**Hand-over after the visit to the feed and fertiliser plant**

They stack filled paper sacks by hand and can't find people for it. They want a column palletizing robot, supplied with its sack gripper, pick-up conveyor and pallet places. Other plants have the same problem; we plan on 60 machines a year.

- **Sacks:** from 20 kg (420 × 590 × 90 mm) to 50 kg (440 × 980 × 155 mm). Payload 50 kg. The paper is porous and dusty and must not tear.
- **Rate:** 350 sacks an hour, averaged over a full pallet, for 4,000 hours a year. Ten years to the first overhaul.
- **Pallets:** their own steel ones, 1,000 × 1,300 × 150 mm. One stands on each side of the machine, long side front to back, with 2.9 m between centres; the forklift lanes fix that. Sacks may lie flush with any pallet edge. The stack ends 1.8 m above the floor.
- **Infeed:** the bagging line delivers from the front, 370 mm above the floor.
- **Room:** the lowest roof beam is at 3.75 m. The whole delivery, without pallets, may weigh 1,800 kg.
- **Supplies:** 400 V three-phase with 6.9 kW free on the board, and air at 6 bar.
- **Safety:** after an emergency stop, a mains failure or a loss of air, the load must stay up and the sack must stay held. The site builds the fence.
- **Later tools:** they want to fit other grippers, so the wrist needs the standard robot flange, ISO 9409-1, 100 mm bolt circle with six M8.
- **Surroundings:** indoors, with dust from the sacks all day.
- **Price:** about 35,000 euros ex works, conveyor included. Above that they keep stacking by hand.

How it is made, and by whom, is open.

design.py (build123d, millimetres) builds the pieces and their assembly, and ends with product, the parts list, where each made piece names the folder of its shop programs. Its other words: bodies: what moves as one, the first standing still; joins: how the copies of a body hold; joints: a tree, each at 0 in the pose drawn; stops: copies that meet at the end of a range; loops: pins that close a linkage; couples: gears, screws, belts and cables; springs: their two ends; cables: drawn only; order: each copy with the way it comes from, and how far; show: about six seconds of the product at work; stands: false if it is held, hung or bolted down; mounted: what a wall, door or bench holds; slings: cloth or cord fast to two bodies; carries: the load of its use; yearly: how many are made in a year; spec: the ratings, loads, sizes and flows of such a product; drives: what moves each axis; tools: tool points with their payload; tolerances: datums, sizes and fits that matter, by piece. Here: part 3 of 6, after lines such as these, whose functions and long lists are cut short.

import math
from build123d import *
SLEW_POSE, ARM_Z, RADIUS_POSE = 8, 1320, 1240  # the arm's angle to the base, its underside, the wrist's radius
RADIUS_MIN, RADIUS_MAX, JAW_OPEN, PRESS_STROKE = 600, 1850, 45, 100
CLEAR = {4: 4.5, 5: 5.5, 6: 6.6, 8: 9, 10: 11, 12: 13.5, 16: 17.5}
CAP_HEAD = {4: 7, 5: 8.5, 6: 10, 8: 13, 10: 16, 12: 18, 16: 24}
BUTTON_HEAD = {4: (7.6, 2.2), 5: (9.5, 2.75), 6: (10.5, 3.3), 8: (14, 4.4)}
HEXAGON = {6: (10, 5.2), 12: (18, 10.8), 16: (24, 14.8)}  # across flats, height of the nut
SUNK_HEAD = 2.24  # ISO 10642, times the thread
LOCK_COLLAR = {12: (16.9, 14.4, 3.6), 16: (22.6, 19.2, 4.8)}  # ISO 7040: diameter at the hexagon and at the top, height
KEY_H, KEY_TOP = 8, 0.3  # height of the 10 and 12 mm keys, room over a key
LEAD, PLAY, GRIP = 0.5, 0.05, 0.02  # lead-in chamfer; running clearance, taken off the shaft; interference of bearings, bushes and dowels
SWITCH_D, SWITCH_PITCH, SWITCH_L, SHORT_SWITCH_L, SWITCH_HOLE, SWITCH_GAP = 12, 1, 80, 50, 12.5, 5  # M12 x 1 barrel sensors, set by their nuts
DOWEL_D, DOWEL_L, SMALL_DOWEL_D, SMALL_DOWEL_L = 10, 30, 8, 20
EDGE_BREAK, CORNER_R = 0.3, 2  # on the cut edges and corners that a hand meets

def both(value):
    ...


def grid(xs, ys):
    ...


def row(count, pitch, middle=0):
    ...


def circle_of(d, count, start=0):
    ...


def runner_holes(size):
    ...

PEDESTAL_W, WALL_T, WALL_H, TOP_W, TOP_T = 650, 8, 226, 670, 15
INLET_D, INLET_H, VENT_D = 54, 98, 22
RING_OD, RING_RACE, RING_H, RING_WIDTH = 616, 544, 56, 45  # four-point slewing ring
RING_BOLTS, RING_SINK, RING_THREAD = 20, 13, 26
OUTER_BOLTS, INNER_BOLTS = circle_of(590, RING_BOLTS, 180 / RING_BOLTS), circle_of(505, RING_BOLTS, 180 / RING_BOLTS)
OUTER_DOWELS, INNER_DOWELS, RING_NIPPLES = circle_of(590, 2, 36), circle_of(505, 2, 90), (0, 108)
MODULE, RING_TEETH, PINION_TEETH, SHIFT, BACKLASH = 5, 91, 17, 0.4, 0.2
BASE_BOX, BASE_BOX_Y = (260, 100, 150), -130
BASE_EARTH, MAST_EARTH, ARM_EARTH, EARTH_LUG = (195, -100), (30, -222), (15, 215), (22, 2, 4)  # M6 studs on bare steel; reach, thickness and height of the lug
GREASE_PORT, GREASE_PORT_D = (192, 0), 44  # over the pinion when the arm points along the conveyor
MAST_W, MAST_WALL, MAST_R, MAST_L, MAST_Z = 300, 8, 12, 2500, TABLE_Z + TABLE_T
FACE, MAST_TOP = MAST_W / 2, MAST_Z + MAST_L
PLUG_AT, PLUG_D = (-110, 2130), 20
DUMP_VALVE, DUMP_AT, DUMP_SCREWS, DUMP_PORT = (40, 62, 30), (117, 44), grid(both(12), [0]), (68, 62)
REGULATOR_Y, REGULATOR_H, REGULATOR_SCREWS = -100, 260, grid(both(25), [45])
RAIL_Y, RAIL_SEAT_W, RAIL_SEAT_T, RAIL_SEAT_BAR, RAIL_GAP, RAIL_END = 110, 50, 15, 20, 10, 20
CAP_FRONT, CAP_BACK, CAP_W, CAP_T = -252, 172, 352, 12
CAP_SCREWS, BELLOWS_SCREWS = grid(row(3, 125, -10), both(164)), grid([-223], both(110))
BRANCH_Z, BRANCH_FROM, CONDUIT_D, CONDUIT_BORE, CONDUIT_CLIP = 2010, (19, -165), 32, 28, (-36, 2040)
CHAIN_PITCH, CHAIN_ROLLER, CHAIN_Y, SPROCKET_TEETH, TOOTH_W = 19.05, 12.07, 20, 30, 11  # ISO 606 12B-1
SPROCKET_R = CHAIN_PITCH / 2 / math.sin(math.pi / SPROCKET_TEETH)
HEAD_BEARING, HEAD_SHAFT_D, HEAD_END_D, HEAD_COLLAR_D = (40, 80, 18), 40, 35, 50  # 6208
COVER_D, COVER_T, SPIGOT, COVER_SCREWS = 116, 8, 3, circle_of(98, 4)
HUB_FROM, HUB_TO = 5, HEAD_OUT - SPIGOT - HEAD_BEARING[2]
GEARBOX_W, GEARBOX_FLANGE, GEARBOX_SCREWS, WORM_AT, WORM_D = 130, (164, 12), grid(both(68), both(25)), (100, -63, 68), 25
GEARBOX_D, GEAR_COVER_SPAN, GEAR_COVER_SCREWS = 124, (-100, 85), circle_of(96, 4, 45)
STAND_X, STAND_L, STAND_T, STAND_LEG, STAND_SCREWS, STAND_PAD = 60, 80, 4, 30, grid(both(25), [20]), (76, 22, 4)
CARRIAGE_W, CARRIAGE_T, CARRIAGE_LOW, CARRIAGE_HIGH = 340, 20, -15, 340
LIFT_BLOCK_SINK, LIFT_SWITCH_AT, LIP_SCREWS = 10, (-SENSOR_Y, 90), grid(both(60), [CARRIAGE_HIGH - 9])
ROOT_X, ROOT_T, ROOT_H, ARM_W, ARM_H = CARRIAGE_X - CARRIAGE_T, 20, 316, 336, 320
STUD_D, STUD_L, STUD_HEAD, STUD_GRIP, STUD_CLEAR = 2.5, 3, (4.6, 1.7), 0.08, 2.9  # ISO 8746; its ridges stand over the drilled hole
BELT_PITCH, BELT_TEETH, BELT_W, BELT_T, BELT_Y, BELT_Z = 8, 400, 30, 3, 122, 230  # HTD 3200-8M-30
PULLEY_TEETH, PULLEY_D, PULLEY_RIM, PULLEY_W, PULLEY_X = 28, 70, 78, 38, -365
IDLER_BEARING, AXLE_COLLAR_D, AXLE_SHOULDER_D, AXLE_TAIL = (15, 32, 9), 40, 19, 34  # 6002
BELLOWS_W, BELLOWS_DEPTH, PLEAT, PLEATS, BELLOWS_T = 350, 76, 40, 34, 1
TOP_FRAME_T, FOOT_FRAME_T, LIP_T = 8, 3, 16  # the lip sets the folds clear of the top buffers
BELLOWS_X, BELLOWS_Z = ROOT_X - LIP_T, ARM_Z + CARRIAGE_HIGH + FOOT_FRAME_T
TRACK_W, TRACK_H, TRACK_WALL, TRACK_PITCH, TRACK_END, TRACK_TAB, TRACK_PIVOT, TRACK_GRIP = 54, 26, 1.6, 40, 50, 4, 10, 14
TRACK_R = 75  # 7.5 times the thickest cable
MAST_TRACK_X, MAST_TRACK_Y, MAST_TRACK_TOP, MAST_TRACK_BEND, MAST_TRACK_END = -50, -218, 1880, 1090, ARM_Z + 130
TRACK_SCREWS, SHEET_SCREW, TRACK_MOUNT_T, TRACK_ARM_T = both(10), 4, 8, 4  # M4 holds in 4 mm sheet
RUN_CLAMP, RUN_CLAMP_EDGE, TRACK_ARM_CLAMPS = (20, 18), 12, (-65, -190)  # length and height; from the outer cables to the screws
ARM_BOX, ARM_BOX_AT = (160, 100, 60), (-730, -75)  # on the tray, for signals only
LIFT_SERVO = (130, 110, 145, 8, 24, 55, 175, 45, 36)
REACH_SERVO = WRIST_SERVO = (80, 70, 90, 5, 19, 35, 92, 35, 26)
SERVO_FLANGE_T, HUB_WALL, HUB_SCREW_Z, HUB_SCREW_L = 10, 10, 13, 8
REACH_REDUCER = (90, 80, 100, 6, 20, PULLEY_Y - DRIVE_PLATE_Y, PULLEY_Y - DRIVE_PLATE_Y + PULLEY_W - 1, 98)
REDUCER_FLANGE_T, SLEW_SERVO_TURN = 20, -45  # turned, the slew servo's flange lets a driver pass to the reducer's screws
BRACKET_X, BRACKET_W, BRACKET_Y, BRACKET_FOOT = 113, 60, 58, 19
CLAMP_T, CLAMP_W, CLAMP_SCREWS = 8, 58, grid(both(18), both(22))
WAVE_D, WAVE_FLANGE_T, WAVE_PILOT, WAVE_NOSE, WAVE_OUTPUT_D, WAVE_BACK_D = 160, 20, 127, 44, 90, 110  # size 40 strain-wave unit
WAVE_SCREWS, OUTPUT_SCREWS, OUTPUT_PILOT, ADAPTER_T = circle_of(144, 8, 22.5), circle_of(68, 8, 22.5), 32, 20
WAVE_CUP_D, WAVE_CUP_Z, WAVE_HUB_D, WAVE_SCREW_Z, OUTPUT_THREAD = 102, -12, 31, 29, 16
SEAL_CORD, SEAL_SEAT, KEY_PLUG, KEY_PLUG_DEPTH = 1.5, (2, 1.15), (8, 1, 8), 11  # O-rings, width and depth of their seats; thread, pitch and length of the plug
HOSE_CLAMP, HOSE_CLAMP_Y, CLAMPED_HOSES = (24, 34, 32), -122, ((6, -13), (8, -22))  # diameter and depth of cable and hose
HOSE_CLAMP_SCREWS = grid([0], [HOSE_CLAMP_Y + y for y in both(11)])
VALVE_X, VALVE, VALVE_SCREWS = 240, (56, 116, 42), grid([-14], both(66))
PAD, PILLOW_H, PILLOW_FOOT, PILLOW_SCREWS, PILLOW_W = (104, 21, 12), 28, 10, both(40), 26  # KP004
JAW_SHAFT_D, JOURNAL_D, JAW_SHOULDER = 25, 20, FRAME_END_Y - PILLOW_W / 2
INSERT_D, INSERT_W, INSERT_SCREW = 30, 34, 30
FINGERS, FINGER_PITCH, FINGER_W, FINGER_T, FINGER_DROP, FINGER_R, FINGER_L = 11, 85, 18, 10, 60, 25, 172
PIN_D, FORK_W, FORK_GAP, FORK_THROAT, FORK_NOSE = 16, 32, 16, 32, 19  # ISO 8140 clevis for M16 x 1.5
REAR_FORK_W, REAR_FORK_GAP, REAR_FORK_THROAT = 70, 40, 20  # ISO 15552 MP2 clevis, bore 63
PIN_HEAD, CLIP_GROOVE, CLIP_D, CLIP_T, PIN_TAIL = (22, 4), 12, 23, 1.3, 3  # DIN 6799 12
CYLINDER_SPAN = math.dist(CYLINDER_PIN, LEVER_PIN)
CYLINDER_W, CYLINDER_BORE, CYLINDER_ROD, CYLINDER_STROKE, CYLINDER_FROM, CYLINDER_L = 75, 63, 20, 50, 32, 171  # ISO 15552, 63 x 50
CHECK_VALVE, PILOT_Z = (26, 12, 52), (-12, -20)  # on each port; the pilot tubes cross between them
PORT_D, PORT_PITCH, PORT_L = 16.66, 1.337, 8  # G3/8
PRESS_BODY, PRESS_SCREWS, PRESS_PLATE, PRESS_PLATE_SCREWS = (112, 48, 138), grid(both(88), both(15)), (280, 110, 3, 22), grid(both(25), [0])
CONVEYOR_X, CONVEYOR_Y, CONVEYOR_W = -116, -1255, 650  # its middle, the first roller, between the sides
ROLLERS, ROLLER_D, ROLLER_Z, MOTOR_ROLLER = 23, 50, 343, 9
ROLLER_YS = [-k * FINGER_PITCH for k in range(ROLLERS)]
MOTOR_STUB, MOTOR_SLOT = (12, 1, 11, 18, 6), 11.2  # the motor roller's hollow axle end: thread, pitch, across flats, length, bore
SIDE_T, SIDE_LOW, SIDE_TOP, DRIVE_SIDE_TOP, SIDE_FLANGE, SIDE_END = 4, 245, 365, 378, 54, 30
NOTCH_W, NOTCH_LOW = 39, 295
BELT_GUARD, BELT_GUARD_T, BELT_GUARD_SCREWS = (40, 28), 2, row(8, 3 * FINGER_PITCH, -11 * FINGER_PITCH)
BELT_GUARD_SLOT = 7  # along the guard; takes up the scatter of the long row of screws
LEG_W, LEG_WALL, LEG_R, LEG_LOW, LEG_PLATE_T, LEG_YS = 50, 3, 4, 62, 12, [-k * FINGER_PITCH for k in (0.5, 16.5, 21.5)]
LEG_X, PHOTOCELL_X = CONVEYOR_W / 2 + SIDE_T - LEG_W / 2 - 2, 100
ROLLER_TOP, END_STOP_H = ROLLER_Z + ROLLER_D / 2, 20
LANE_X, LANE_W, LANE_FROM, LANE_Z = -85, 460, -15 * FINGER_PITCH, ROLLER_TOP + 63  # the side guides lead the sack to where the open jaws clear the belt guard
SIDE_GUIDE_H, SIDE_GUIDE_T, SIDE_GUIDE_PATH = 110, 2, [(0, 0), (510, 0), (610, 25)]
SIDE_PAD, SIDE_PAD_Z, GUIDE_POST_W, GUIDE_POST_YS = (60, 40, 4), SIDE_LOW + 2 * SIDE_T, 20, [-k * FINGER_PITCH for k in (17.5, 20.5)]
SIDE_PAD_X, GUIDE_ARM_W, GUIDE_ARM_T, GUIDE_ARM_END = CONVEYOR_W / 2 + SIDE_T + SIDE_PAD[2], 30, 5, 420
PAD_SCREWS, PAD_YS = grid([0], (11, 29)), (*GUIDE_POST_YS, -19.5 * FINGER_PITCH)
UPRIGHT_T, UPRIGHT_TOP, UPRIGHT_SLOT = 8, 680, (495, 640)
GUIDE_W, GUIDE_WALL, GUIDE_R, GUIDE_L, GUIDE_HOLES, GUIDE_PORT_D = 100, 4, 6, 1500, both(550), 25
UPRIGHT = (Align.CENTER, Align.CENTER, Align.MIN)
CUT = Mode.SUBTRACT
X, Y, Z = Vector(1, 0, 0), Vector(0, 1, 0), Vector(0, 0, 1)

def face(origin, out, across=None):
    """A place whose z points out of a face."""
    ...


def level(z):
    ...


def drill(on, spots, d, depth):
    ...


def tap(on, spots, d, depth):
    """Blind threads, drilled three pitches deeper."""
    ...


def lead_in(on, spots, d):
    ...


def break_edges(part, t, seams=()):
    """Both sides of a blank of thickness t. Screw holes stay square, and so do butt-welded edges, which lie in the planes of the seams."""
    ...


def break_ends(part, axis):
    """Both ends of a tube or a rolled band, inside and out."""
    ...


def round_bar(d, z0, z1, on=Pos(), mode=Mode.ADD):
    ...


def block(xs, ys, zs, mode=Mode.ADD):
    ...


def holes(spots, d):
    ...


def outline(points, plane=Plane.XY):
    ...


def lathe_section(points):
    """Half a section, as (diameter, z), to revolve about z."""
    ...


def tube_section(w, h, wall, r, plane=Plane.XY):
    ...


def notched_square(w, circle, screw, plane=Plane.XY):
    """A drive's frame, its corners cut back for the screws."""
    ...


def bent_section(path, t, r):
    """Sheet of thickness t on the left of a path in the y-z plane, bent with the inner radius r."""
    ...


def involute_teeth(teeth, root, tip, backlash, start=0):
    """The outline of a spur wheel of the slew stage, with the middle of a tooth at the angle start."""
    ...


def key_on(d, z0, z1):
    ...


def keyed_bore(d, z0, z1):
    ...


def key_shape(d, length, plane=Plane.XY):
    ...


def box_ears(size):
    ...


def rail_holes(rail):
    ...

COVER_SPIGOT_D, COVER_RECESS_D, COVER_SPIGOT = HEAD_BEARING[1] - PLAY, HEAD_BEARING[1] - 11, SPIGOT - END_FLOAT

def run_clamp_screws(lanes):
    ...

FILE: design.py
def make_finger():
    """Flat bar, down from the origin and then along +y."""
    path = [(-FINGER_T / 2, 0), (-FINGER_T / 2, -FINGER_DROP - FINGER_T / 2), (FINGER_L, -FINGER_DROP - FINGER_T / 2)]
    with BuildPart() as part:
        extrude(bent_section(path, FINGER_T, FINGER_R - FINGER_T / 2), FINGER_W / 2, both=True)
    return part.part


PIN_FIT_D, PIN_FLOAT = PIN_D - PLAY, 0.3


def pin_section(fork):
    groove = -fork - PIN_FLOAT
    tail = groove - CLIP_T - PLAY
    return [(0, PIN_HEAD[1]), (PIN_HEAD[0] - 2 * LEAD, PIN_HEAD[1]), (PIN_HEAD[0], PIN_HEAD[1] - LEAD), (PIN_HEAD[0], 0), (PIN_FIT_D, 0), (PIN_FIT_D, groove),
            (CLIP_GROOVE, groove), (CLIP_GROOVE, tail), (PIN_FIT_D, tail), (PIN_FIT_D, tail - PIN_TAIL + 1), (PIN_FIT_D - 2, tail - PIN_TAIL), (0, tail - PIN_TAIL)]


def make_clevis_pin(fork=FORK_W):
    with BuildPart() as part:
        revolve(lathe_section(pin_section(fork)), Axis.Z)
    return part.part


def make_rear_pin():
    return make_clevis_pin(REAR_FORK_W)


PRESS_PATH = [(-PRESS_PLATE[0] / 2, PRESS_PLATE[3]), (PRESS_PLATE[3] - PRESS_PLATE[0] / 2, 0), (PRESS_PLATE[0] / 2 - PRESS_PLATE[3], 0), (PRESS_PLATE[0] / 2, PRESS_PLATE[3])]


def make_press_plate():
    _, width, thick, _ = PRESS_PLATE
    with BuildPart() as part:
        extrude(bent_section(PRESS_PATH, thick, 2 * thick), width / 2, both=True)
        drill(level(thick), [(y, x) for x, y in PRESS_PLATE_SCREWS], CLEAR[6], thick)
    return part.part


# ================================================================ conveyor and guide beams
SIDE_L = SIDE_END * 2 - ROLLER_YS[-1]
COMB_PATH = [(0, SIDE_TOP), (0, SIDE_LOW), (SIDE_FLANGE, SIDE_LOW)]
DRIVE_SIDE_PATH = [(-SIDE_FLANGE, SIDE_LOW), (0, SIDE_LOW), (0, DRIVE_SIDE_TOP)]
BELT_GUARD_PATH = [(BELT_GUARD_T, -BELT_GUARD[1]), (BELT_GUARD_T, 0), (-BELT_GUARD[0], 0)]
BELT_GUARD_TOP, BELT_GUARD_SCREW_Z = DRIVE_SIDE_TOP + 2 * BELT_GUARD_T, DRIVE_SIDE_TOP - 14
SIDE_PAD_HOLES = [(-y, SIDE_PAD_Z + z) for y in PAD_YS for _, z in PAD_SCREWS]


def make_comb_side():
    """x runs from the first roller to the last; the fingers swing through its notches."""
    with BuildPart() as part:
        extrude(Pos(-SIDE_END, 0, 0) * bent_section(COMB_PATH, SIDE_T, SIDE_T), SIDE_L, dir=X)
        with BuildSketch(Plane.XZ):
            with Locations(*[(FINGER_PITCH / 2 - y, NOTCH_LOW) for y in ROLLER_YS[:-1]]):
                RectangleRounded(NOTCH_W, SIDE_TOP, 4, align=(Align.CENTER, Align.MIN))
            with Locations(*[(-y, ROLLER_Z) for y in ROLLER_YS]):
                Circle(CLEAR[8] / 2)
            with Locations((-ROLLER_YS[MOTOR_ROLLER], ROLLER_Z - MOTOR_STUB[0] / 2)):
                RectangleRounded(MOTOR_SLOT, SIDE_TOP, 2, align=(Align.CENTER, Align.MIN))  # holds the motor roller's flats against its torque
            with Locations(*SIDE_PAD_HOLES):
                Circle(CLEAR[6] / 2)
        extrude(amount=-SIDE_T, mode=CUT)
        fillet(part.edges().filter_by(Axis.Y).group_by(Axis.Z)[-1], CORNER_R)
        break_edges(part, SIDE_T)
    return part.part


def make_drive_side():
    with BuildPart() as part:
        extrude(Pos(-SIDE_END, 0, 0) * bent_section(DRIVE_SIDE_PATH, SIDE_T, SIDE_T), SIDE_L, dir=X)
        inside = face((0, -SIDE_T, 0), -Y)
        drill(inside, [(-y, ROLLER_Z) for y in ROLLER_YS], CLEAR[8], SIDE_T)
        drill(inside, SIDE_PAD_HOLES, CLEAR[6], SIDE_T)
        drill(inside, [(-y, BELT_GUARD_SCREW_Z) for y in BELT_GUARD_SCREWS], SHEET_SCREW, SIDE_T)
        break_edges(part, SIDE_T)
    return part.part


def make_belt_guard():
    with BuildPart() as part:
        extrude(Pos(-SIDE_END, 0, 0) * bent_section(BELT_GUARD_PATH, BELT_GUARD_T, BELT_GUARD_T), SIDE_L, dir=X)
        break_edges(part, BELT_GUARD_T)
        with BuildSketch(Plane.XZ):
            with Locations(*[(-y, BELT_GUARD_SCREW_Z - BELT_GUARD_TOP) for y in BELT_GUARD_SCREWS]):
                SlotOverall(BELT_GUARD_SLOT, CLEAR[SHEET_SCREW])
        extrude(amount=-BELT_GUARD_T, mode=CUT)
    return part.part


def make_conveyor_leg():
    with BuildPart() as part:
        extrude(tube_section(LEG_W, LEG_W, LEG_WALL, LEG_R), SIDE_LOW - LEG_LOW)
    return part.part


def make_leg_plate():
    with BuildPart() as part:
        with BuildSketch():
            RectangleRounded(LEG_W, LEG_W, LEG_R)
        extrude(amount=LEG_PLATE_T)
        drill(level(LEG_PLATE_T), [(0, 0)], 12, LEG_PLATE_T)
    return part.part


def make_conveyor_tie():
    with BuildPart() as part:
        extrude(tube_section(LEG_W, LEG_W, LEG_WALL, LEG_R, Plane.YZ), LEG_X - LEG_W / 2, both=True)
        drill(level(LEG_W / 2), [(PHOTOCELL_X, 0)], SWITCH_HOLE, LEG_W)
    return part.part


def make_end_stop():
    with BuildPart() as part:
        with BuildSketch():
            RectangleRounded(CONVEYOR_W + 2 * SIDE_T, ROLLER_TOP + END_STOP_H - SIDE_LOW, 4, align=(Align.CENTER, Align.MIN))
        extrude(amount=SIDE_T)
        break_edges(part, SIDE_T)
    return part.part


def make_side_pad():
    """Holds a post or an upright clear of the belt guard."""
    with BuildPart() as part:
        with BuildSketch():
            Rectangle(*SIDE_PAD[:2], align=(Align.CENTER, Align.MIN))
            holes(PAD_SCREWS, CLEAR[6])
        extrude(amount=SIDE_PAD[2])
    return part.part


GUIDE_ARM_Z = LANE_Z - GUIDE_ARM_T / 2
GUIDE_POST_L, GUIDE_BACKS = GUIDE_ARM_Z - SIDE_PAD_Z, [LANE_X + x for x in both(LANE_W / 2 + SIDE_GUIDE_T)]


def make_guide_post():
    with BuildPart() as part:
        with BuildSketch():
            Rectangle(GUIDE_POST_W, GUIDE_POST_W)
        extrude(amount=GUIDE_POST_L)
        tap(level(GUIDE_POST_L), [(0, 0)], 8, 16)
        drill(face((GUIDE_POST_W / 2, 0, 0), X), PAD_SCREWS, CLEAR[6], GUIDE_POST_W)
    return part.part


def make_side_guide():
    """x is its height; it flares where the sack comes in."""
    with BuildPart() as part:
        extrude(bent_section(SIDE_GUIDE_PATH, SIDE_GUIDE_T, 2 * SIDE_GUIDE_T), SIDE_GUIDE_H / 2, both=True)
        break_edges(part, SIDE_GUIDE_T)
    return part.part


def make_short_guide_arm(length=GUIDE_ARM_END + GUIDE_BACKS[0]):
    """Its slot sets the guide to the sack's width."""
    with BuildPart() as part:
        with BuildSketch() as sketch:
            Rectangle(length, GUIDE_ARM_W, align=(Align.MIN, Align.CENTER))
            fillet(sketch.vertices().group_by(Axis.X)[-1], 8)
            with Locations((length / 2, 0)):
                SlotCenterToCenter(length - GUIDE_ARM_W, CLEAR[8], mode=CUT)
        extrude(amount=GUIDE_ARM_T)
    return part.part


def make_long_guide_arm():
    return make_short_guide_arm(GUIDE_ARM_END - GUIDE_BACKS[1])


def make_roller_upright():
    """y counts from the floor; its slot sets the flattening roller to the sack's thickness."""
    width = SIDE_PAD[0]
    with BuildPart() as part:
        with BuildSketch():
            with Locations((0, SIDE_PAD_Z)):
                Rectangle(width, UPRIGHT_TOP - width / 2 - SIDE_PAD_Z, align=(Align.CENTER, Align.MIN))
            with Locations((0, UPRIGHT_TOP - width / 2)):
                Circle(width / 2)
            with Locations((0, sum(UPRIGHT_SLOT) / 2)):
                SlotCenterToCenter(UPRIGHT_SLOT[1] - UPRIGHT_SLOT[0], CLEAR[10], rotation=90, mode=CUT)
            holes([(x, SIDE_PAD_Z + y) for x, y in PAD_SCREWS], CLEAR[6])
        extrude(amount=UPRIGHT_T)
        break_edges(part, UPRIGHT_T)
    return part.part


def make_guide_beam():
    with BuildPart() as part:
        extrude(tube_section(GUIDE_W, GUIDE_W, GUIDE_WALL, GUIDE_R, Plane.YZ), GUIDE_L / 2, both=True)
        break_ends(part, Axis.X)
        drill(level(GUIDE_W / 2), grid(GUIDE_HOLES, [0]), GUIDE_PORT_D, GUIDE_WALL)  # a socket reaches the floor bolts
        lead_in(level(GUIDE_W / 2), grid(GUIDE_HOLES, [0]), GUIDE_PORT_D)
        drill(face((0, 0, -GUIDE_W / 2), -Z), grid(GUIDE_HOLES, [0]), CLEAR[12], GUIDE_WALL)
    return part.part


# ================================================================ bought: fasteners
def make_cap_screw(d, length):
    with BuildPart() as part:
        head = CAP_HEAD[d]
        revolve(lathe_section([(0, -length), (d - 1.2, -length), (d, 0.6 - length), (d, 0), (head, 0), (head, 0.9 * d), (head - 0.2 * d, d), (0, d)]), Axis.Z)
        with BuildSketch(Plane.XY.offset(d)):
            RegularPolygon(0.4 * d, 6, major_radius=False)
        extrude(amount=-0.55 * d, mode=CUT)
    return part.part


def make_button_screw(d, length):
    head, high = BUTTON_HEAD[d]
    with BuildPart() as part:
        with BuildSketch(Plane.XZ):
            with BuildLine():
                Polyline((0.38 * d, high), (0, high), (0, -length), (d / 2 - 0.6, -length), (d / 2, 0.6 - length), (d / 2, 0), (head / 2, 0), (head / 2, 0.15 * high))
                RadiusArc((0.38 * d, high), (head / 2, 0.15 * high), 0.6 * head)
            make_face()
        revolve(axis=Axis.Z)
        with BuildSketch(Plane.XY.offset(high)):
            RegularPolygon(0.3 * d, 6, major_radius=False)
        extrude(amount=-0.6 * high, mode=CUT)
    return part.part


def make_drive_stud():
    (head, high), shank = STUD_HEAD, (STUD_D + STUD_GRIP) / 2
    with BuildPart() as part:
        with BuildSketch(Plane.XZ):
            with BuildLine():
                Polyline((0, high), (0, -STUD_L), (shank - 0.2, -STUD_L), (shank, 0.3 - STUD_L), (shank, 0), (head / 2, 0))
                TangentArc((0, high), (head / 2, 0), tangent=(1, 0))
            make_face()
        revolve(axis=Axis.Z)
    return part.part


def make_sunk_screw(d, length):
    with BuildPart() as part:
        revolve(lathe_section([(0, -length), (d - 1.6, -length), (d, 0.8 - length), (d, -0.62 * d), (SUNK_HEAD * d, 0), (0, 0)]), Axis.Z)
        with BuildSketch():
            RegularPolygon(0.3 * d, 6, major_radius=False)
        extrude(amount=-0.4 * d, mode=CUT)
    return part.part


def make_set_screw(d, length):
    with BuildPart() as part:
        revolve(lathe_section([(0, -length), (0.7 * d, -length), (d, 0.15 * d - length), (d, 0), (0, 0)]), Axis.Z)
        with BuildSketch():
            RegularPolygon(d / 4, 6, major_radius=False)
        extrude(amount=-d / 2, mode=CUT)
    return part.part


def hexagon(d, z0, z1):
    with BuildSketch(Plane.XY.offset(z0)) as sketch:
        RegularPolygon(HEXAGON[d][0] / 2, 6, major_radius=False)
    extrude(sketch.sketch, z1 - z0)


def make_hex_bolt(d, length):
    with BuildPart() as part:
        hexagon(d, 0, max(4, 0.625 * d))
        round_bar(d, -length, 0)
    return part.part


def make_nut(d, height=None):
    with BuildPart() as part:
        hexagon(d, 0, height or HEXAGON[d][1])
        round_bar(d, 0, d, mode=CUT)
    return part.part


def make_lock_nut(d):
    foot, top, height = LOCK_COLLAR[d]
    with BuildPart() as part:
        hexagon(d, 0, HEXAGON[d][1])
        with Locations(level(HEXAGON[d][1])):
            Cone(foot / 2, top / 2, height, align=UPRIGHT)
        round_bar(d, 0, 2 * d, mode=CUT)
    return part.part


def make_rod(d, z0, z1):
    with BuildPart() as part:
        round_bar(d, z0, z1)
        chamfer(part.edges().filter_by(GeomType.CIRCLE), 0.6)
    return part.part


def make_key(d, length):
    with BuildPart() as part:
        extrude(key_shape(d, length), KEY_H)
    return part.part


def make_e_clip():
    with BuildPart() as part:
        with BuildSketch():
            Circle(CLIP_D / 2)
            Circle(CLIP_GROOVE / 2, mode=CUT)
            Rectangle(CLIP_D, 0.85 * CLIP_GROOVE, align=(Align.MIN, Align.CENTER), mode=CUT)
        extrude(amount=CLIP_T)
    return part.part


def make_ring(bore, outside, width):
    with BuildPart() as part:
        round_bar(outside, 0, width)
        round_bar(bore, 0, width, mode=CUT)
    return part.part


def make_o_ring(bore):
    with BuildPart() as part:
        Torus((bore + SEAL_CORD) / 2, SEAL_CORD / 2)
    return part.part


def race(bearing):
    return round(bearing[0] + 0.32 * (bearing[1] - bearing[0]), 1)


def ball_track(d, z, radius, on=Pos(), mode=Mode.ADD):
    with Locations(on * level(z)):
        Torus(d / 2, radius, mode=mode)


def make_inner_ring(bearing):
    """With its row of balls."""
    with BuildPart() as part:
        round_bar(race(bearing), 0, bearing[2])
        ball_track(race(bearing), bearing[2] / 2, bearing[2] / 5)
        round_bar(bearing[0], 0, bearing[2], mode=CUT)
    return part.part


def make_outer_ring(bearing):
    with BuildPart() as part:
        round_bar(bearing[1], 0, bearing[2])
        round_bar(race(bearing) + 2 * PLAY, 0, bearing[2], mode=CUT)
        ball_track(race(bearing), bearing[2] / 2, bearing[2] / 5 + PLAY, mode=CUT)
    return part.part


def make_buffer(size):
    """A barrel, which bulges as it takes the blow."""
    d, height, stud, length, _ = size
    with BuildPart() as part:
        with BuildSketch(Plane.XZ):
            with BuildLine():
                Polyline((d / 3, height), (0, height), (0, -length), (stud / 2, -length), (stud / 2, 0), (d / 3, 0))
                ThreePointArc((d / 3, 0), (d / 2, height / 2), (d / 3, height))
            make_face()
        revolve(axis=Axis.Z)
    return part.part


def make_grommet(hole, wall, bore):
    with BuildPart() as part:
        revolve(lathe_section([(bore, -3), (hole + 4, -2), (hole + 4, 0), (hole, 0), (hole, wall), (hole + 8, wall), (hole + 6, wall + 4), (bore, wall + 4)]), Axis.Z)
    return part.part


def make_edge_grommet(hole, wall):
    with BuildPart() as part:
        round_bar(hole, 0, wall)
        for z in (-1.5, wall):
            round_bar(hole + 2, z, z + 1.5)
        round_bar(hole - 3, -1.5, wall + 1.5, mode=CUT)
    return part.part


def make_earth_lug():
    """Ring terminal on its toothed washer; the barrel points along x."""
    reach, thick, height = EARTH_LUG
    with BuildPart() as part:
        round_bar(12, 0, thick)
        block((0, reach), both(3), (0, thick))
        round_bar(7, reach - 10, reach, face((0, 0, height), X))
        round_bar(CLEAR[6], 0, thick, mode=CUT)
    return part.part


def make_inspection_plug():
    """Ends inside the wall, clear of the counterweight's shoes."""
    with BuildPart() as part:
        revolve(lathe_section([(0, 1), (PLUG_D + 0.6, 1), (PLUG_D + 0.6, MAST_WALL), (PLUG_D + 8, MAST_WALL), (PLUG_D + 4, MAST_WALL + 20),
                               (0, MAST_WALL + 22)]), Axis.Z)
    return part.part


def make_grease_plug():
    with BuildPart() as part:
        revolve(lathe_section([(0, -12), (GREASE_PORT_D + 0.6, -12), (GREASE_PORT_D + 0.6, 0), (GREASE_PORT_D + 8, 0), (GREASE_PORT_D + 6, 3), (0, 3)]), Axis.Z)
    return part.part


def make_stand_pad():
    with BuildPart() as part:
        Box(*STAND_PAD, align=UPRIGHT)
    return part.part


def make_cable_clamp(size, lanes, screws):
    """Takes the pull of hanging cables; they clip in from the side, with their plugs on."""
    length, width, height = size
    with BuildPart() as part:
        with BuildSketch():
            RectangleRounded(length, width, 6)
            for x, d in lanes:
                with Locations((x, 0)):
                    Circle(d / 2, mode=CUT)
                    Rectangle(0.7 * d, width, align=(Align.CENTER, Align.MAX), mode=CUT)
            holes(screws, CLEAR[6])
        extrude(amount=height)
    return part.part


def make_run_clamp(lanes):
    """Holds cables that run along x; they clip in from above."""
    (length, height), screws = RUN_CLAMP, run_clamp_screws(lanes)
    with BuildPart() as part:
        block(both(length / 2), both(screws[1][1] + 6), (0, height))
        for y, d in lanes:
            drill(face((length / 2, y, height / 2), X), [(0, 0)], d, length)
            block(both(length / 2), [y + v for v in both(0.35 * d)], (height / 2, height), CUT)
        drill(face((0, 0, 0), -Z), screws, 5, 12)
    return part.part


def make_hose_clamp():
    length, width, height = HOSE_CLAMP
    with BuildPart() as part:
        block(both(length / 2), [HOSE_CLAMP_Y + y for y in both(width / 2)], (-height, 0))
        for d, z in CLAMPED_HOSES:
            drill(face((length / 2, HOSE_CLAMP_Y, z), X), [(0, 0)], d, length)
        drill(level(0), HOSE_CLAMP_SCREWS, 5, 12)
    return part.part


# ================================================================ bought: slewing ring and linear guides
RING_PATH_D, RING_GAP, NIPPLE_D, NIPPLE_PITCH, NIPPLE_L = 18, 3, 8, 1, 6
NIPPLE_SEATS = [Rot(0, 0, angle) * face((RING_OD / 2, 0, RING_H / 2), X) for angle in RING_NIPPLES]


def make_slewing_outer():
    with BuildPart() as part:
        round_bar(RING_OD, 0, RING_WIDTH)
        round_bar(RING_RACE + RING_GAP, 0, RING_WIDTH, mode=CUT)
        ball_track(RING_RACE, RING_H / 2, RING_PATH_D / 2 + 2 * PLAY, mode=CUT)
        drill(level(RING_WIDTH), OUTER_BOLTS, CLEAR[12], RING_WIDTH)
        drill(level(RING_WIDTH), OUTER_BOLTS, 20, RING_SINK)
        drill(level(RING_WIDTH), OUTER_DOWELS, DOWEL_D, RING_WIDTH)
        for seat in NIPPLE_SEATS:
            drill(seat, [(0, 0)], NIPPLE_D, NIPPLE_L + 2)
            drill(seat, [(0, 0)], 4, (RING_OD - RING_RACE) / 2)
    return part.part


def make_grease_nipple():
    """DIN 71412 A, M8 x 1."""
    with BuildPart() as part:
        revolve(lathe_section([(2, -NIPPLE_L), (NIPPLE_D, -NIPPLE_L), (NIPPLE_D, 0), (10, 0), (10, 4), (4.5, 6), (6.5, 8.5), (4, 11), (2, 11)]), Axis.Z)
    return part.part


def make_slewing_inner():
    """With its inner teeth, the row of balls and the lip seal."""
    root, tip = (MODULE * (RING_TEETH / 2 + SHIFT + k) for k in (1.25, -0.8))
    with BuildPart() as part:
        round_bar(RING_RACE - RING_GAP, RING_H - RING_WIDTH, RING_H)
        round_bar(RING_RACE + 14, RING_WIDTH + 0.3, RING_WIDTH + 3)
        ball_track(RING_RACE, RING_H / 2, RING_PATH_D / 2)
        extrude(involute_teeth(RING_TEETH, tip, root, -BACKLASH, 90 - SLEW_POSE), RING_H, dir=Z, mode=CUT)
        drill(level(RING_H), INNER_BOLTS, 12, RING_THREAD)
        drill(level(RING_H), INNER_DOWELS, DOWEL_D, 18)
    return part.part


def rail_section(rail, gap=0):
    w, h = rail[0] / 2 + gap, rail[1]
    waist = w - 0.12 * rail[0]
    side = [(w, 0), (w, 0.3 * h + gap), (waist, 0.42 * h + gap), (waist, 0.6 * h - gap), (w, 0.74 * h - gap), (w, 0.9 * h + gap), (w - 0.1 * h, h + gap)]
    return outline(side + [(-y, z) for y, z in side[::-1]], Plane.YZ)


def make_rail(rail):
    _, height, _, _, screw, sink = rail
    with BuildPart() as part:
        extrude(rail_section(rail), rail_holes(rail)[-1][0] + RAIL_END, both=True)
        drill(level(height), rail_holes(rail), CLEAR[screw], height)
        drill(level(height), rail_holes(rail), CAP_HEAD[screw] + 1, sink)
    return part.part


def make_runner(rail, size):
    width, height, length, _, depth = size
    with BuildPart() as part:
        block(both(0.36 * length), both(width / 2), (height / 6, height))
        block(both(length / 2), both(width / 2 - 1), (height / 6, height - 1))  # end caps with their wipers
        extrude(rail_section(rail, PLAY), length / 2, both=True, mode=CUT)
        drill(level(height), runner_holes(size), rail[4], depth)
    return part.part


# ================================================================ bought: servos and reducers; the output points to +z, the plugs to +x
def servo_plugs(size):
    """Where the power cable and the encoder cable end."""
    w, *_, length, brake, encoder = size
    return (w / 2 + 24, 0, 22 - length), (0.36 * w + 22, 0, -length - brake - encoder / 2)


def make_servo(size):
    w, pilot, circle, screw, shaft, _, length, _, _ = size
    power = servo_plugs(size)[0]
    with BuildPart() as part:
        with BuildSketch():
            RectangleRounded(w, w, w / 12)
            holes(circle_of(circle, 4, 45), CLEAR[screw])
        extrude(amount=-SERVO_FLANGE_T)
        extrude(notched_square(w - 2, circle, screw, Plane.XY.offset(-SERVO_FLANGE_T)), SERVO_FLANGE_T - length)
        for side in both(1):
            for x in row(3, w / 5):  # cooling ribs stand between these grooves
                block((x - w / 20, x + w / 20), (side * (w / 2 - 4), side * w / 2), (10 - length, -2 * SERVO_FLANGE_T), CUT)
        round_bar(pilot - PLAY, 0, SPIGOT)
        round_bar(14 + w / 12, -26, 0, face(power, X))
        round_bar(0.8 * w, 12 - length, -16, mode=CUT)
        round_bar(shaft + 2 * PLAY, -length, SPIGOT, mode=CUT)
    return part.part


def make_stator(size):
    w, length = size[0], size[6]
    with BuildPart() as part:
        round_bar(0.8 * w, 26 - length, -30)
        round_bar(0.72 * w, 15 - length, -19)  # end windings
        round_bar(0.5 * w, -length, 0, mode=CUT)
    return part.part


def make_rotor(size):
    w, _, _, _, shaft, shaft_l, length, brake, _ = size
    with BuildPart() as part:
        round_bar(shaft, -length - brake - 8, shaft_l)
        round_bar(0.5 * w - 1, 26 - length, -30)
        round_bar(0.7 * w, -length - 14, -length - 8)  # the brake's disc
        key_on(shaft, shaft_l - 16, shaft_l - 2)
    return part.part


def make_brake(size):
    w, _, circle, screw, shaft, _, length, brake, _ = size
    with BuildPart() as part:
        extrude(notched_square(w - 5, circle, screw, Plane.XY.offset(-length)), -brake)
        round_bar(0.74 * w, -length - 14.3, -length - 7.7, mode=CUT)
        round_bar(shaft + 2 * PLAY, -length - brake, -length, mode=CUT)
    return part.part


def make_encoder(size):
    w, shaft, back = size[0], size[4], -size[6] - size[7]
    with BuildPart() as part:
        round_bar(min(0.72 * w + 4 + size[7] / 2, w - 8), back - size[8], back)
        fillet(part.edges().sort_by(Axis.Z)[0], size[8] / 5)
        round_bar(13, -24, 0, face(servo_plugs(size)[1], X))
        round_bar(shaft + 2 * PLAY, back - 9, back, mode=CUT)
    return part.part


def hub_screw(servo):
    """The set screw that holds a reducer's input hub on the servo's shaft."""
    return face((0, -servo[4] / 2 - HUB_SCREW_L, HUB_SCREW_Z), -Y)


def sun_end(size, servo):
    return servo[5] + 4 - size[7]


def make_reducer(size, servo, turn=0, tapped=True):
    """The servo's flange stands at the angle turn; the output flange has tapped or plain holes."""
    w, pilot, circle, screw, shaft, _, _, length = size
    rear = level(-length) * Rot(0, 0, turn)
    with BuildPart() as part:
        with BuildSketch():
            RectangleRounded(w, w, w / 12)
        extrude(amount=-REDUCER_FLANGE_T)
        round_bar(min(w - 10, servo[0] - 2), -length, 0)
        with BuildSketch(Plane(rear)):
            RectangleRounded(servo[0], servo[0], servo[0] / 12)
        extrude(amount=22)
        round_bar(pilot - PLAY, 0, 8)
        round_bar(0.7 * w, sun_end(size, servo), -22, mode=CUT)
        round_bar(shaft + 8 + 2 * PLAY, -22, 8, mode=CUT)
        round_bar(servo[4] + 2 * (HUB_WALL + PLAY), -length, sun_end(size, servo), mode=CUT)
        round_bar(8, 0, servo[0], rear * hub_screw(servo), CUT)
        round_bar(servo[1], -length, SPIGOT + 1 - length, mode=CUT)
        drill(level(0), circle_of(circle, 4, 45), *((screw, 18) if tapped else (CLEAR[screw], REDUCER_FLANGE_T)))
        drill(rear * face((0, 0, 0), -Z), circle_of(servo[2], 4, 45), servo[3], 18)
    return part.part


def make_carrier(size, servo, end_screw):
    """The planet carrier with the output shaft."""
    w, _, _, _, shaft, shoulder, end, _ = size
    with BuildPart() as part:
        round_bar(0.7 * w - 1, sun_end(size, servo) + 1, -23)
        round_bar(shaft + 8, -23, shoulder)
        round_bar(shaft, shoulder, end)
        key_on(shaft, shoulder + 3, end - 3)
        round_bar(15, sun_end(size, servo), -28, mode=CUT)
        drill(level(end), [(0, 0)], end_screw, 24)
    return part.part


def make_sun(servo, reach, d=14):
    """The reducer's input hub on the servo's shaft, with the sun pinion or the worm."""
    shaft, shaft_l = servo[4:6]
    with BuildPart() as part:
        round_bar(shaft + 2 * HUB_WALL, SPIGOT + 2, shaft_l + 4)
        round_bar(d, shaft_l, shaft_l + 4 + reach)
        keyed_bore(shaft, 0, shaft_l + 0.5)
        drill(hub_screw(servo) * level(HUB_WALL - HUB_SCREW_L), [(0, 0)], 6, HUB_WALL + 1)
    return part.part

GEARBOX_INPUT, WORM_WHEEL_D = face(WORM_AT, -X, Y), -2 * WORM_AT[1] - WORM_D - 1


def make_gearbox():
    """Worm gearbox with a hollow output shaft."""
    width, pilot, circle, screw, shaft, shaft_l, *_ = LIFT_SERVO
    with BuildPart() as part:
        round_bar(GEARBOX_FLANGE[0], 0, GEARBOX_FLANGE[1])
        round_bar(GEARBOX_D, 0, GEARBOX_W)
        round_bar(62, 0, WORM_AT[0] + 70, GEARBOX_INPUT)
        with BuildSketch(Plane(GEARBOX_INPUT)):
            RectangleRounded(width, width, 10)
        extrude(amount=22)
        round_bar(COVER_SPIGOT_D, -SPIGOT, 0)
        round_bar(COVER_RECESS_D, -SPIGOT, 0, mode=CUT)
        round_bar(54 + 2 * PLAY, 0, GEARBOX_W, mode=CUT)
        round_bar(WORM_WHEEL_D + 6, 20, WORM_AT[2] + 24, mode=CUT)
        round_bar(shaft + 2 * (HUB_WALL + PLAY), 0, shaft_l + 5, GEARBOX_INPUT, CUT)
        round_bar(WORM_D + 2 * PLAY, 0, WORM_AT[0] + 55, GEARBOX_INPUT, CUT)
        round_bar(pilot, 0, SPIGOT + 1, GEARBOX_INPUT, CUT)
        round_bar(8, 0, width, GEARBOX_INPUT * hub_screw(LIFT_SERVO), CUT)
        drill(level(GEARBOX_FLANGE[1]), GEARBOX_SCREWS, CLEAR[8], GEARBOX_FLANGE[1])
        drill(level(GEARBOX_W), GEAR_COVER_SCREWS, 6, 12)
        drill(GEARBOX_INPUT * face((0, 0, 0), -Z), circle_of(circle, 4, 45), screw, 18)
    return part.part


def make_worm_wheel():
    with BuildPart() as part:
        round_bar(54, 0, GEARBOX_W - 2)
        round_bar(WORM_WHEEL_D, WORM_AT[2] - 14, WORM_AT[2] + 14)
        keyed_bore(HEAD_END_D, 0, GEARBOX_W)
    return part.part


def make_wave_case():
    """Circular spline and the outer race of the crossed-roller bearing."""
    with BuildPart() as part:
        revolve(lathe_section([(WAVE_OUTPUT_D + 2 * PLAY, SPIGOT - WAVE_NOSE), (WAVE_PILOT - PLAY, SPIGOT - WAVE_NOSE), (WAVE_PILOT - PLAY, 0), (WAVE_D, 0),
                               (WAVE_D, WAVE_FLANGE_T), (WAVE_BACK_D - PLAY, WAVE_FLANGE_T), (WAVE_BACK_D - PLAY, WAVE_FLANGE_T + SPIGOT),
                               (WAVE_CUP_D, WAVE_FLANGE_T + SPIGOT), (WAVE_CUP_D, WAVE_CUP_Z), (WAVE_OUTPUT_D + 2 * PLAY, WAVE_CUP_Z)]), Axis.Z)
        drill(level(WAVE_FLANGE_T), WAVE_SCREWS, CLEAR[8], WAVE_FLANGE_T)
    return part.part


def make_flexspline():
    cup, floor, rim = WAVE_CUP_D - 0.4, WAVE_CUP_Z + 0.1, WAVE_FLANGE_T - 2
    with BuildPart() as part:
        revolve(lathe_section([(0, SPIGOT + 1 - WAVE_NOSE), (OUTPUT_PILOT, SPIGOT + 1 - WAVE_NOSE), (OUTPUT_PILOT, -WAVE_NOSE), (WAVE_OUTPUT_D, -WAVE_NOSE),
                               (WAVE_OUTPUT_D, floor), (cup, floor), (cup, rim), (cup - 2, rim), (cup - 2, floor + 2), (0, floor + 2)]), Axis.Z)
        drill(face((0, 0, -WAVE_NOSE), -Z), OUTPUT_SCREWS, 10, OUTPUT_THREAD)
    return part.part


WAVE_SCREW = face((0, WAVE_HUB_D / 2, WAVE_SCREW_Z), Y)


def make_wave_generator():
    with BuildPart() as part:
        round_bar(WAVE_CUP_D - 2.6, 2, WAVE_FLANGE_T - 2)
        round_bar(WAVE_HUB_D, 2, WAVE_SCREW_Z + 5)
        keyed_bore(WRIST_SERVO[4], 4, WAVE_SCREW_Z + 5)
        drill(WAVE_SCREW, [(0, 0)], 4, WAVE_HUB_D / 2)
    return part.part


# ================================================================ bought: sprockets, pulleys and belts
def make_sprocket():
    seat = CHAIN_ROLLER / 2 + 0.1
    with BuildPart() as part:
        with BuildSketch(Plane.XY.offset(CHAIN_Y - TOOTH_W / 2)):
            Circle(SPROCKET_R + 6)
            with PolarLocations(SPROCKET_R, SPROCKET_TEETH):
                Circle(seat, mode=CUT)
                Polygon((-2, -5.7), (8, -9.3), (8, 9.3), (-2, 5.7), align=None, mode=CUT)
        extrude(amount=TOOTH_W)
        round_bar(70, HUB_FROM, HUB_TO - 2)
        round_bar(52, HUB_FROM, HUB_TO)
        keyed_bore(HEAD_SHAFT_D, HUB_FROM, HUB_TO)
    return part.part


def make_pulley(idler=False):
    with BuildPart() as part:
        with BuildSketch():
            Circle(PULLEY_D / 2)
            with PolarLocations(PULLEY_D / 2 - 0.8, PULLEY_TEETH):
                Circle(2.6, mode=CUT)
        extrude(amount=PULLEY_W)
        for z in (0, PULLEY_W - 2):
            round_bar(PULLEY_RIM, z, z + 2)
        if idler:
            round_bar(IDLER_BEARING[1] - 4, 0, PULLEY_W, mode=CUT)
            for z in (0, PULLEY_W - IDLER_BEARING[2]):
                round_bar(IDLER_BEARING[1] - GRIP, z, z + IDLER_BEARING[2], mode=CUT)
        else:
            keyed_bore(REACH_REDUCER[4], 0, PULLEY_W)
    return part.part


def make_belt(span, wheel, thick, width):
    with BuildPart() as part:
        with BuildSketch():
            with Locations((-span / 2, 0)):
                SlotCenterToCenter(span, wheel + 2 * thick)
                SlotCenterToCenter(span, wheel, mode=CUT)
        extrude(amount=width / 2, both=True)
    return part.part


def make_belt_clamp():
    """Its lands seat on the bracket, on each side of the belt."""
    with BuildPart() as part:
        with BuildSketch(Plane.XY.offset(-BELT_T)):
            Rectangle(BRACKET_W, CLAMP_W)
            holes(CLAMP_SCREWS, CLEAR[5])
        extrude(amount=BELT_T + CLAMP_T)
        block(both(BRACKET_W / 2), both(BELT_W / 2 + 0.5), (-BELT_T, 0), CUT)
        with Locations(*[face((x, 0, 0.8), Y) for x in row(7, BELT_PITCH)]):
            Cylinder(2, BELT_W + 1, mode=CUT)  # takes the belt's teeth
    return part.part


# ================================================================ bought: bellows, cable chains and conduit
def bellows_outline(inset, thick, z):
    x, y = inset, BELLOWS_W / 2 - inset
    side = [(x + thick, y - thick), (BELLOWS_DEPTH, y - thick), (BELLOWS_DEPTH, y), (x, y)]
    return outline(side + [(u, -v) for u, v in side[::-1]], Plane.XY.offset(z))


BELLOWS_L = MAST_TOP + CAP_T - TOP_FRAME_T - BELLOWS_Z
TOP_FRAME_SCREWS = [(x - BELLOWS_X, y) for x, y in BELLOWS_SCREWS]


def make_bellows():
    with BuildPart() as part:
        loft([bellows_outline(PLEAT * (1 - k % 2) * (1 - BELLOWS_T / PLEAT), BELLOWS_T, BELLOWS_L * k / PLEATS / 2) for k in range(2 * PLEATS + 1)], ruled=True)
    return part.part


def make_bellows_frame(lip=False):
    with BuildPart() as part:
        extrude(bellows_outline(0, PLEAT + 1, 0), FOOT_FRAME_T if lip else TOP_FRAME_T, dir=Z)
        if lip:
            block((0, LIP_T), both(CARRIAGE_W / 2), (ARM_H + 2 - CARRIAGE_HIGH, 0))
            drill(face((0, 0, -CARRIAGE_HIGH), -X, -Y), LIP_SCREWS, CLEAR[5], LIP_T)
        else:
            drill(level(TOP_FRAME_T), TOP_FRAME_SCREWS, 5, TOP_FRAME_T)
    return part.part


def track_band(radius, height, fixed, moving):
    with BuildSketch() as sketch:
        Circle(radius + height / 2)
        Circle(radius - height / 2, mode=CUT)
        Rectangle(4 * radius, 4 * radius, align=(Align.MIN, Align.CENTER), mode=CUT)
        for side, length in ((-1, fixed), (1, moving)):
            with Locations((0, side * radius)):
                Rectangle(length, height, align=(Align.MIN, Align.CENTER))
    return sketch.sketch


def make_track(fixed, moving, radius=TRACK_R):
    """A cable chain bent about the origin, with the lengths of its two runs."""
    inner, runs = TRACK_W - 2 * TRACK_WALL, ((-radius, fixed), (radius, moving))
    links = [Pos(x, y) for y, length in runs for x in range(TRACK_PITCH // 2, int(length) - 10, TRACK_PITCH)]
    count = round(math.pi * radius / TRACK_PITCH)
    links += [Rot(0, 0, 180 * (k + 0.5) / count) * Pos(0, radius) for k in range(count)]
    with BuildPart() as part:
        extrude(track_band(radius, TRACK_H, fixed, moving), TRACK_W / 2, both=True)
        extrude(track_band(radius, TRACK_H - 2 * TRACK_WALL, fixed, moving), inner / 2, both=True, mode=CUT)
        with Locations(*links):
            Box(TRACK_PITCH / 2.5, TRACK_H + 4, inner, mode=CUT)
        with Locations(*[link * level(z) for link in links for z in both(TRACK_W / 2)]):
            Box(1.5, TRACK_H + 4, 1.6, mode=CUT)  # the links' joints
        drill(level(TRACK_W / 2), [(length - TRACK_H / 2, y) for y, length in runs], TRACK_PIVOT, TRACK_W)
    return part.part


TRACK_END_SEAT = face((TRACK_END / 2, TRACK_H / 2, 0), -Y)


def make_chain_end(lanes):
    """A cable chain's mounting bracket; its pivots go into the last link, and the comb at its mouth grips each cable."""
    outer, tongue = TRACK_H / 2 + TRACK_TAB, TRACK_W / 2 - TRACK_WALL - 0.1
    inside = tongue - TRACK_WALL
    with BuildPart() as part:
        block((0.5, TRACK_END), (-TRACK_H / 2, outer), both(TRACK_W / 2))
        block((0.5, TRACK_END - TRACK_GRIP), both(TRACK_H / 2), both(inside), CUT)
        for side in both(1):
            block((-TRACK_H, 0.5), both(TRACK_H / 2 - TRACK_WALL - 0.1), (side * inside, side * tongue))
            round_bar(TRACK_PIVOT - 0.2, tongue, TRACK_W / 2, face((-TRACK_H / 2, 0, 0), Z * side))
        for z, d in lanes:
            drill(face((TRACK_END, 0, z), X), [(0, 0)], d, TRACK_GRIP)
            block((TRACK_END - TRACK_GRIP, TRACK_END), (-TRACK_H / 2, 0), [z + v for v in both(0.35 * d)], CUT)
        drill(TRACK_END_SEAT, grid([0], TRACK_SCREWS), CLEAR[SHEET_SCREW], TRACK_TAB)
    return part.part


TRACK_FIXED_X = MAST_TRACK_X - TRACK_R


def make_conduit():
    """Arches from the duct to the cable chain, with its clip."""
    start, corner = Vector(*BRANCH_FROM, BRANCH_Z), Vector(TRACK_FIXED_X, MAST_TRACK_Y, BRANCH_Z)
    heading, rise = (corner - start).normalized(), TRACK_R
    clip = start + heading * ((CONDUIT_CLIP[0] - start.X) / heading.X)
    with BuildPart() as part:
        with BuildLine() as path:
            Line(start + heading * 38, corner - heading * rise)
            TangentArc(corner - heading * rise, corner - Z * rise, tangent=heading)
        for d, mode in ((CONDUIT_D, Mode.ADD), (CONDUIT_BORE, CUT)):
            with BuildSketch(Plane(start + heading * 38, z_dir=heading)):
                Circle(d / 2)
            sweep(path=path.line, mode=mode)
            if mode == Mode.ADD:
                block((clip.X - 8, clip.X + 8), (clip.Y, -FACE), (BRANCH_Z - 8, BRANCH_Z + 8))
                block((clip.X - 8, clip.X + 8), (-FACE - 3, -FACE), (BRANCH_Z, CONDUIT_CLIP[1] + 8))
        drill(face((0, -FACE - 3, 0), -Y), [CONDUIT_CLIP], CLEAR[5], 3)
    return part.part


# ================================================================ bought: electrics and pneumatics
INLET_LANES = [(-11, -4), (11, -4), (0, 15)]  # power and signals, side by side in the inlet, and air above them
BASE_SOCKETS = [(face((4 * x, 75, WALL_H - INLET_H - z), Y), d) for (x, z), d in zip(INLET_LANES, (21, 21, 12))]
BASE_SOCKETS += [(face((x, y, BASE_BOX[2] + 20), Z), 20) for y, count in ((-25, 6), (25, 5)) for x in row(count, 44)]  # underneath, with room for fingers between them
BASE_GLANDS = [(face((BASE_BOX[0] / 2 + 10, BASE_BOX_Y - BASE_EARTH[1], z), X), 10) for z in (9, 40)]  # earth leads
ARM_SOCKETS = {name: (face((side * (ARM_BOX[0] / 2 + 16), y, z), X * side), d) for name, side, y, z, d in (
    ("signals", 1, -19, 18, 18), ("reach encoder", 1, -38, 44, 13), ("near chain", 1, 17, 44, 12), ("far chain", 1, 17, 16, 12), ("lift switch", 1, 38, 44, 12), ("earth", 1, 38, 16, 10),
    ("wrist encoder", -1, -38, 12, 13), ("valves", -1, -17, 24, 13), ("reach switch", -1, 17, 44, 12))}


def make_junction_box(size, sockets):
    """With its rail of terminals and its keyed plugs."""
    length, width, height = size
    with BuildPart() as part:
        with BuildSketch():
            RectangleRounded(length, width, 6)
        extrude(amount=height)
        block(both(length / 2 + 17), both(9), (0, 4))
        block(both(length / 2 - 3), both(width / 2 - 3), (4, height - 3), CUT)
        block(both(length / 2 - 12), both(width / 5), (4, height / 2))
        for socket, plug in sockets:
            round_bar(plug, -socket_length(size, socket) - 1, 0, socket)
        drill(level(4), box_ears(size), CLEAR[6], 4)
    return part.part


def socket_length(size, socket):
    x, y, z = socket.position
    return max(abs(x) - size[0] / 2, abs(y) - size[1] / 2, z - size[2])


def make_cabinet_plug():
    with BuildPart() as part:
        block(both(50), (-80, 0), (0, 45))
        fillet(part.edges().filter_by(Axis.Y), 6)
    return part.part


REGULATOR_OUT = 34


def make_regulator():
    """Filter, regulator and gauge; y is up, z points away from the mast."""
    axis = face((0, 0, REGULATOR_OUT), Y)
    with BuildPart() as part:
        block(both(34), (0, 55), (0, 3))
        block(both(26), both(24), (3, REGULATOR_OUT + 24))
        round_bar(34, 24, 85, axis)
        round_bar(42, -100, -24, axis)
        round_bar(14, -115, -100, axis)
        round_bar(42, REGULATOR_OUT + 24, REGULATOR_OUT + 50)
        round_bar(15, -38, 38, face((0, 0, REGULATOR_OUT), X))  # G1/4 push-in fittings
        drill(level(3), REGULATOR_SCREWS, CLEAR[6], 3)
    return part.part


DUMP_AIR, DUMP_PLUG = [(x, -16, DUMP_VALVE[2] / 2 + 2) for x in both(DUMP_VALVE[0] / 2 + 10)], (-DUMP_VALVE[0] / 2 - 8, DUMP_PORT[1] - DUMP_AT[1], DUMP_VALVE[2] / 2 + 2)


def make_dump_valve():
    """With its plug and its silencer; y is up, z points away from the mast."""
    width, height, depth = DUMP_VALVE
    with BuildPart() as part:
        block(both(width / 2), both(height / 2), (0, depth))
        fillet(part.edges().filter_by(Axis.Z), 3)
        round_bar(15, -width - 20, 0, face(DUMP_AIR[1], X))  # G1/4 push-in fittings
        round_bar(12, -9, 0, face(DUMP_PLUG, -X))
        round_bar(16, 0, 28, face((0, height / 2, depth / 2), Y))
        drill(level(depth), DUMP_SCREWS, CLEAR[5], depth)
    return part.part


def make_valve_island():
    width, length, height = VALVE
    with BuildPart() as part:
        block(both(width / 2), both(length / 2), (0, height / 2))
        block((-22, -6), both(length / 2 + 15), (0, 4))
        for y in row(3, 38):
            block(both(width / 2), (y - 13, y + 13), (height / 2, height))
        drill(level(4), VALVE_SCREWS, CLEAR[5], 4)
    return part.part


def make_pillow_block():
    with BuildPart() as part:
        block(both(50), both(PILLOW_W / 2 - 1), (PILLOW_H - PILLOW_FOOT, PILLOW_H))
        block(both(27), both(PILLOW_W / 2 - 3), (0, PILLOW_H))
        round_bar(54, 3 - PILLOW_W / 2, PILLOW_W / 2 - 3, face((0, 0, 0), Y))
        round_bar(INSERT_D + 2 * PLAY, -PILLOW_W, PILLOW_W, face((0, 0, 0), Y), CUT)
        ball_track(INSERT_D, 0, 3 + PLAY, face((0, 0, 0), Y), CUT)
        drill(level(PILLOW_H), grid(PILLOW_SCREWS, [0]), CLEAR[8], PILLOW_FOOT)
    return part.part


INSERT_GRUB = face((INSERT_D / 2, 0, INSERT_SCREW), X)


def make_pillow_insert():
    with BuildPart() as part:
        round_bar(INSERT_D, 0, INSERT_W)
        ball_track(INSERT_D, PILLOW_W / 2, 3)
        round_bar(JOURNAL_D, 0, INSERT_W, mode=CUT)
        drill(INSERT_GRUB, [(0, 0)], 5, INSERT_D / 2)
    return part.part


CYLINDER_CAP, CYLINDER_PORTS = 30, [(CYLINDER_FROM + x, CYLINDER_W / 2 + CHECK_VALVE[1], 0) for x in (15, CYLINDER_L - 15)]
ALONG_X, ALONG_Y = face((0, 0, 0), X), face((0, 0, 0), Y)
JAW_REEDS = [face((CYLINDER_FROM + CYLINDER_L / 2 + x, (CYLINDER_W - 5) / 2, 0), Y) for x in both(CYLINDER_STROKE / 2)]  # shut and open
PORT_FACE, PORT_SPOTS = face((0, CYLINDER_W / 2, 0), Y), [(x, 0) for x, _, _ in CYLINDER_PORTS]


def make_jaw_cylinder():
    """From its rear pin along x."""
    front = CYLINDER_FROM + CYLINDER_L
    with BuildPart() as part:
        for x, length, width in ((CYLINDER_FROM, CYLINDER_L, CYLINDER_W - 5), (CYLINDER_FROM, CYLINDER_CAP, CYLINDER_W), (front - CYLINDER_CAP, CYLINDER_CAP, CYLINDER_W)):
            with BuildSketch(Plane.YZ.offset(x)):
                RectangleRounded(width, width, 8)
            extrude(amount=length)
        round_bar(45, front, front + 20, ALONG_X)
        block((0, CYLINDER_FROM), both(REAR_FORK_W / 2), both(PIN_D))
        round_bar(2 * PIN_D, -REAR_FORK_W / 2, REAR_FORK_W / 2, ALONG_Y)
        block((-PIN_D, REAR_FORK_THROAT), both(REAR_FORK_GAP / 2), both(PIN_D), CUT)
        round_bar(PIN_D, -REAR_FORK_W, REAR_FORK_W, ALONG_Y, CUT)
        round_bar(CYLINDER_BORE, CYLINDER_FROM + CYLINDER_CAP, front - CYLINDER_CAP, ALONG_X, CUT)
        round_bar(CYLINDER_ROD + 2 * PLAY, front - CYLINDER_CAP, front + 20, ALONG_X, CUT)
        drill(PORT_FACE, PORT_SPOTS, PORT_D, PORT_L + 3)
    return part.part


def make_check_valve():
    """Pilot-operated, with the hose's mouth at the origin; the button underneath lets the held air off."""
    length, thick, height = CHECK_VALVE
    with BuildPart() as part:
        block(both(length / 2), (-thick, 0), both(height / 2))
        fillet(part.edges().filter_by(Axis.Y), 4)
        round_bar(8, -height / 2 - 5, 0, Pos(0, -thick / 2, 0))
        round_bar(PORT_D, -thick - PORT_L, -thick, ALONG_Y)
    return part.part


def make_jaw_rod():
    piston = CYLINDER_FROM + CYLINDER_CAP
    with BuildPart() as part:
        round_bar(CYLINDER_BORE - 2 * PLAY, piston + 0.1, piston + CYLINDER_L - 2 * CYLINDER_CAP - CYLINDER_STROKE, ALONG_X)
        round_bar(CYLINDER_ROD, piston + 1, CYLINDER_SPAN - 50, ALONG_X)
        block((CYLINDER_SPAN - 2 * FORK_THROAT, CYLINDER_SPAN + FORK_NOSE), both(FORK_W / 2), both(FORK_W / 2))
        block((CYLINDER_SPAN - FORK_THROAT, CYLINDER_SPAN + FORK_NOSE), both(FORK_GAP / 2), both(FORK_W / 2), CUT)
        round_bar(PIN_D, -FORK_W, FORK_W, Pos(CYLINDER_SPAN, 0, 0) * ALONG_Y, CUT)
    return part.part


PRESS_GUIDES, PRESS_PISTON, PRESS_PORTS = grid(both(39), [0]), (32, -10, -30), [(PRESS_BODY[0] / 2 + 12, y, z) for y, z in ((-4, -30), (4, -120))]
PRESS_REEDS = [face((PRESS_BODY[0] / 2, 4 * y, z), X, Z) for _, y, z in PRESS_PORTS]  # raised; and right down, which means no sack
PRESS_VALVE = (-11, 7), (-48, -14)  # the check valve on the upper port: its span across and in height
PRESS_PILOT = [(PRESS_BODY[0] / 2 + 6, PRESS_PORTS[1][1], z) for z in (PRESS_VALVE[1][0], PRESS_PORTS[1][2] + 5)]  # the air that raises the press opens the valve


def make_press_cylinder():
    """With the check valve that keeps the press on the sack; the button underneath lets the held air off."""
    length, width, height = PRESS_BODY
    bore, top, low = PRESS_PISTON
    with BuildPart() as part:
        block(both(length / 2), both(width / 2), (-height, 0))
        block(both(PRESS_SCREWS[-1][0] + 9), both(width / 2), (-8, 0))
        for port in PRESS_PORTS:
            round_bar(10, -13, 0, face(port, X))
        block((length / 2 - 1, PRESS_PORTS[0][0]), *PRESS_VALVE)
        round_bar(6, PRESS_VALVE[1][0] - 5, PRESS_VALVE[1][0] + 10, Pos(length / 2 + 6, -6, 0))
        drill(level(0), PRESS_SCREWS, CLEAR[6], 8)
        drill(level(top + 1), PRESS_GUIDES, 16 + 2 * PLAY, height)
        round_bar(bore, low - PRESS_STROKE, top + 0.1, mode=CUT)
        round_bar(12 + 2 * PLAY, -height, low, mode=CUT)
    return part.part
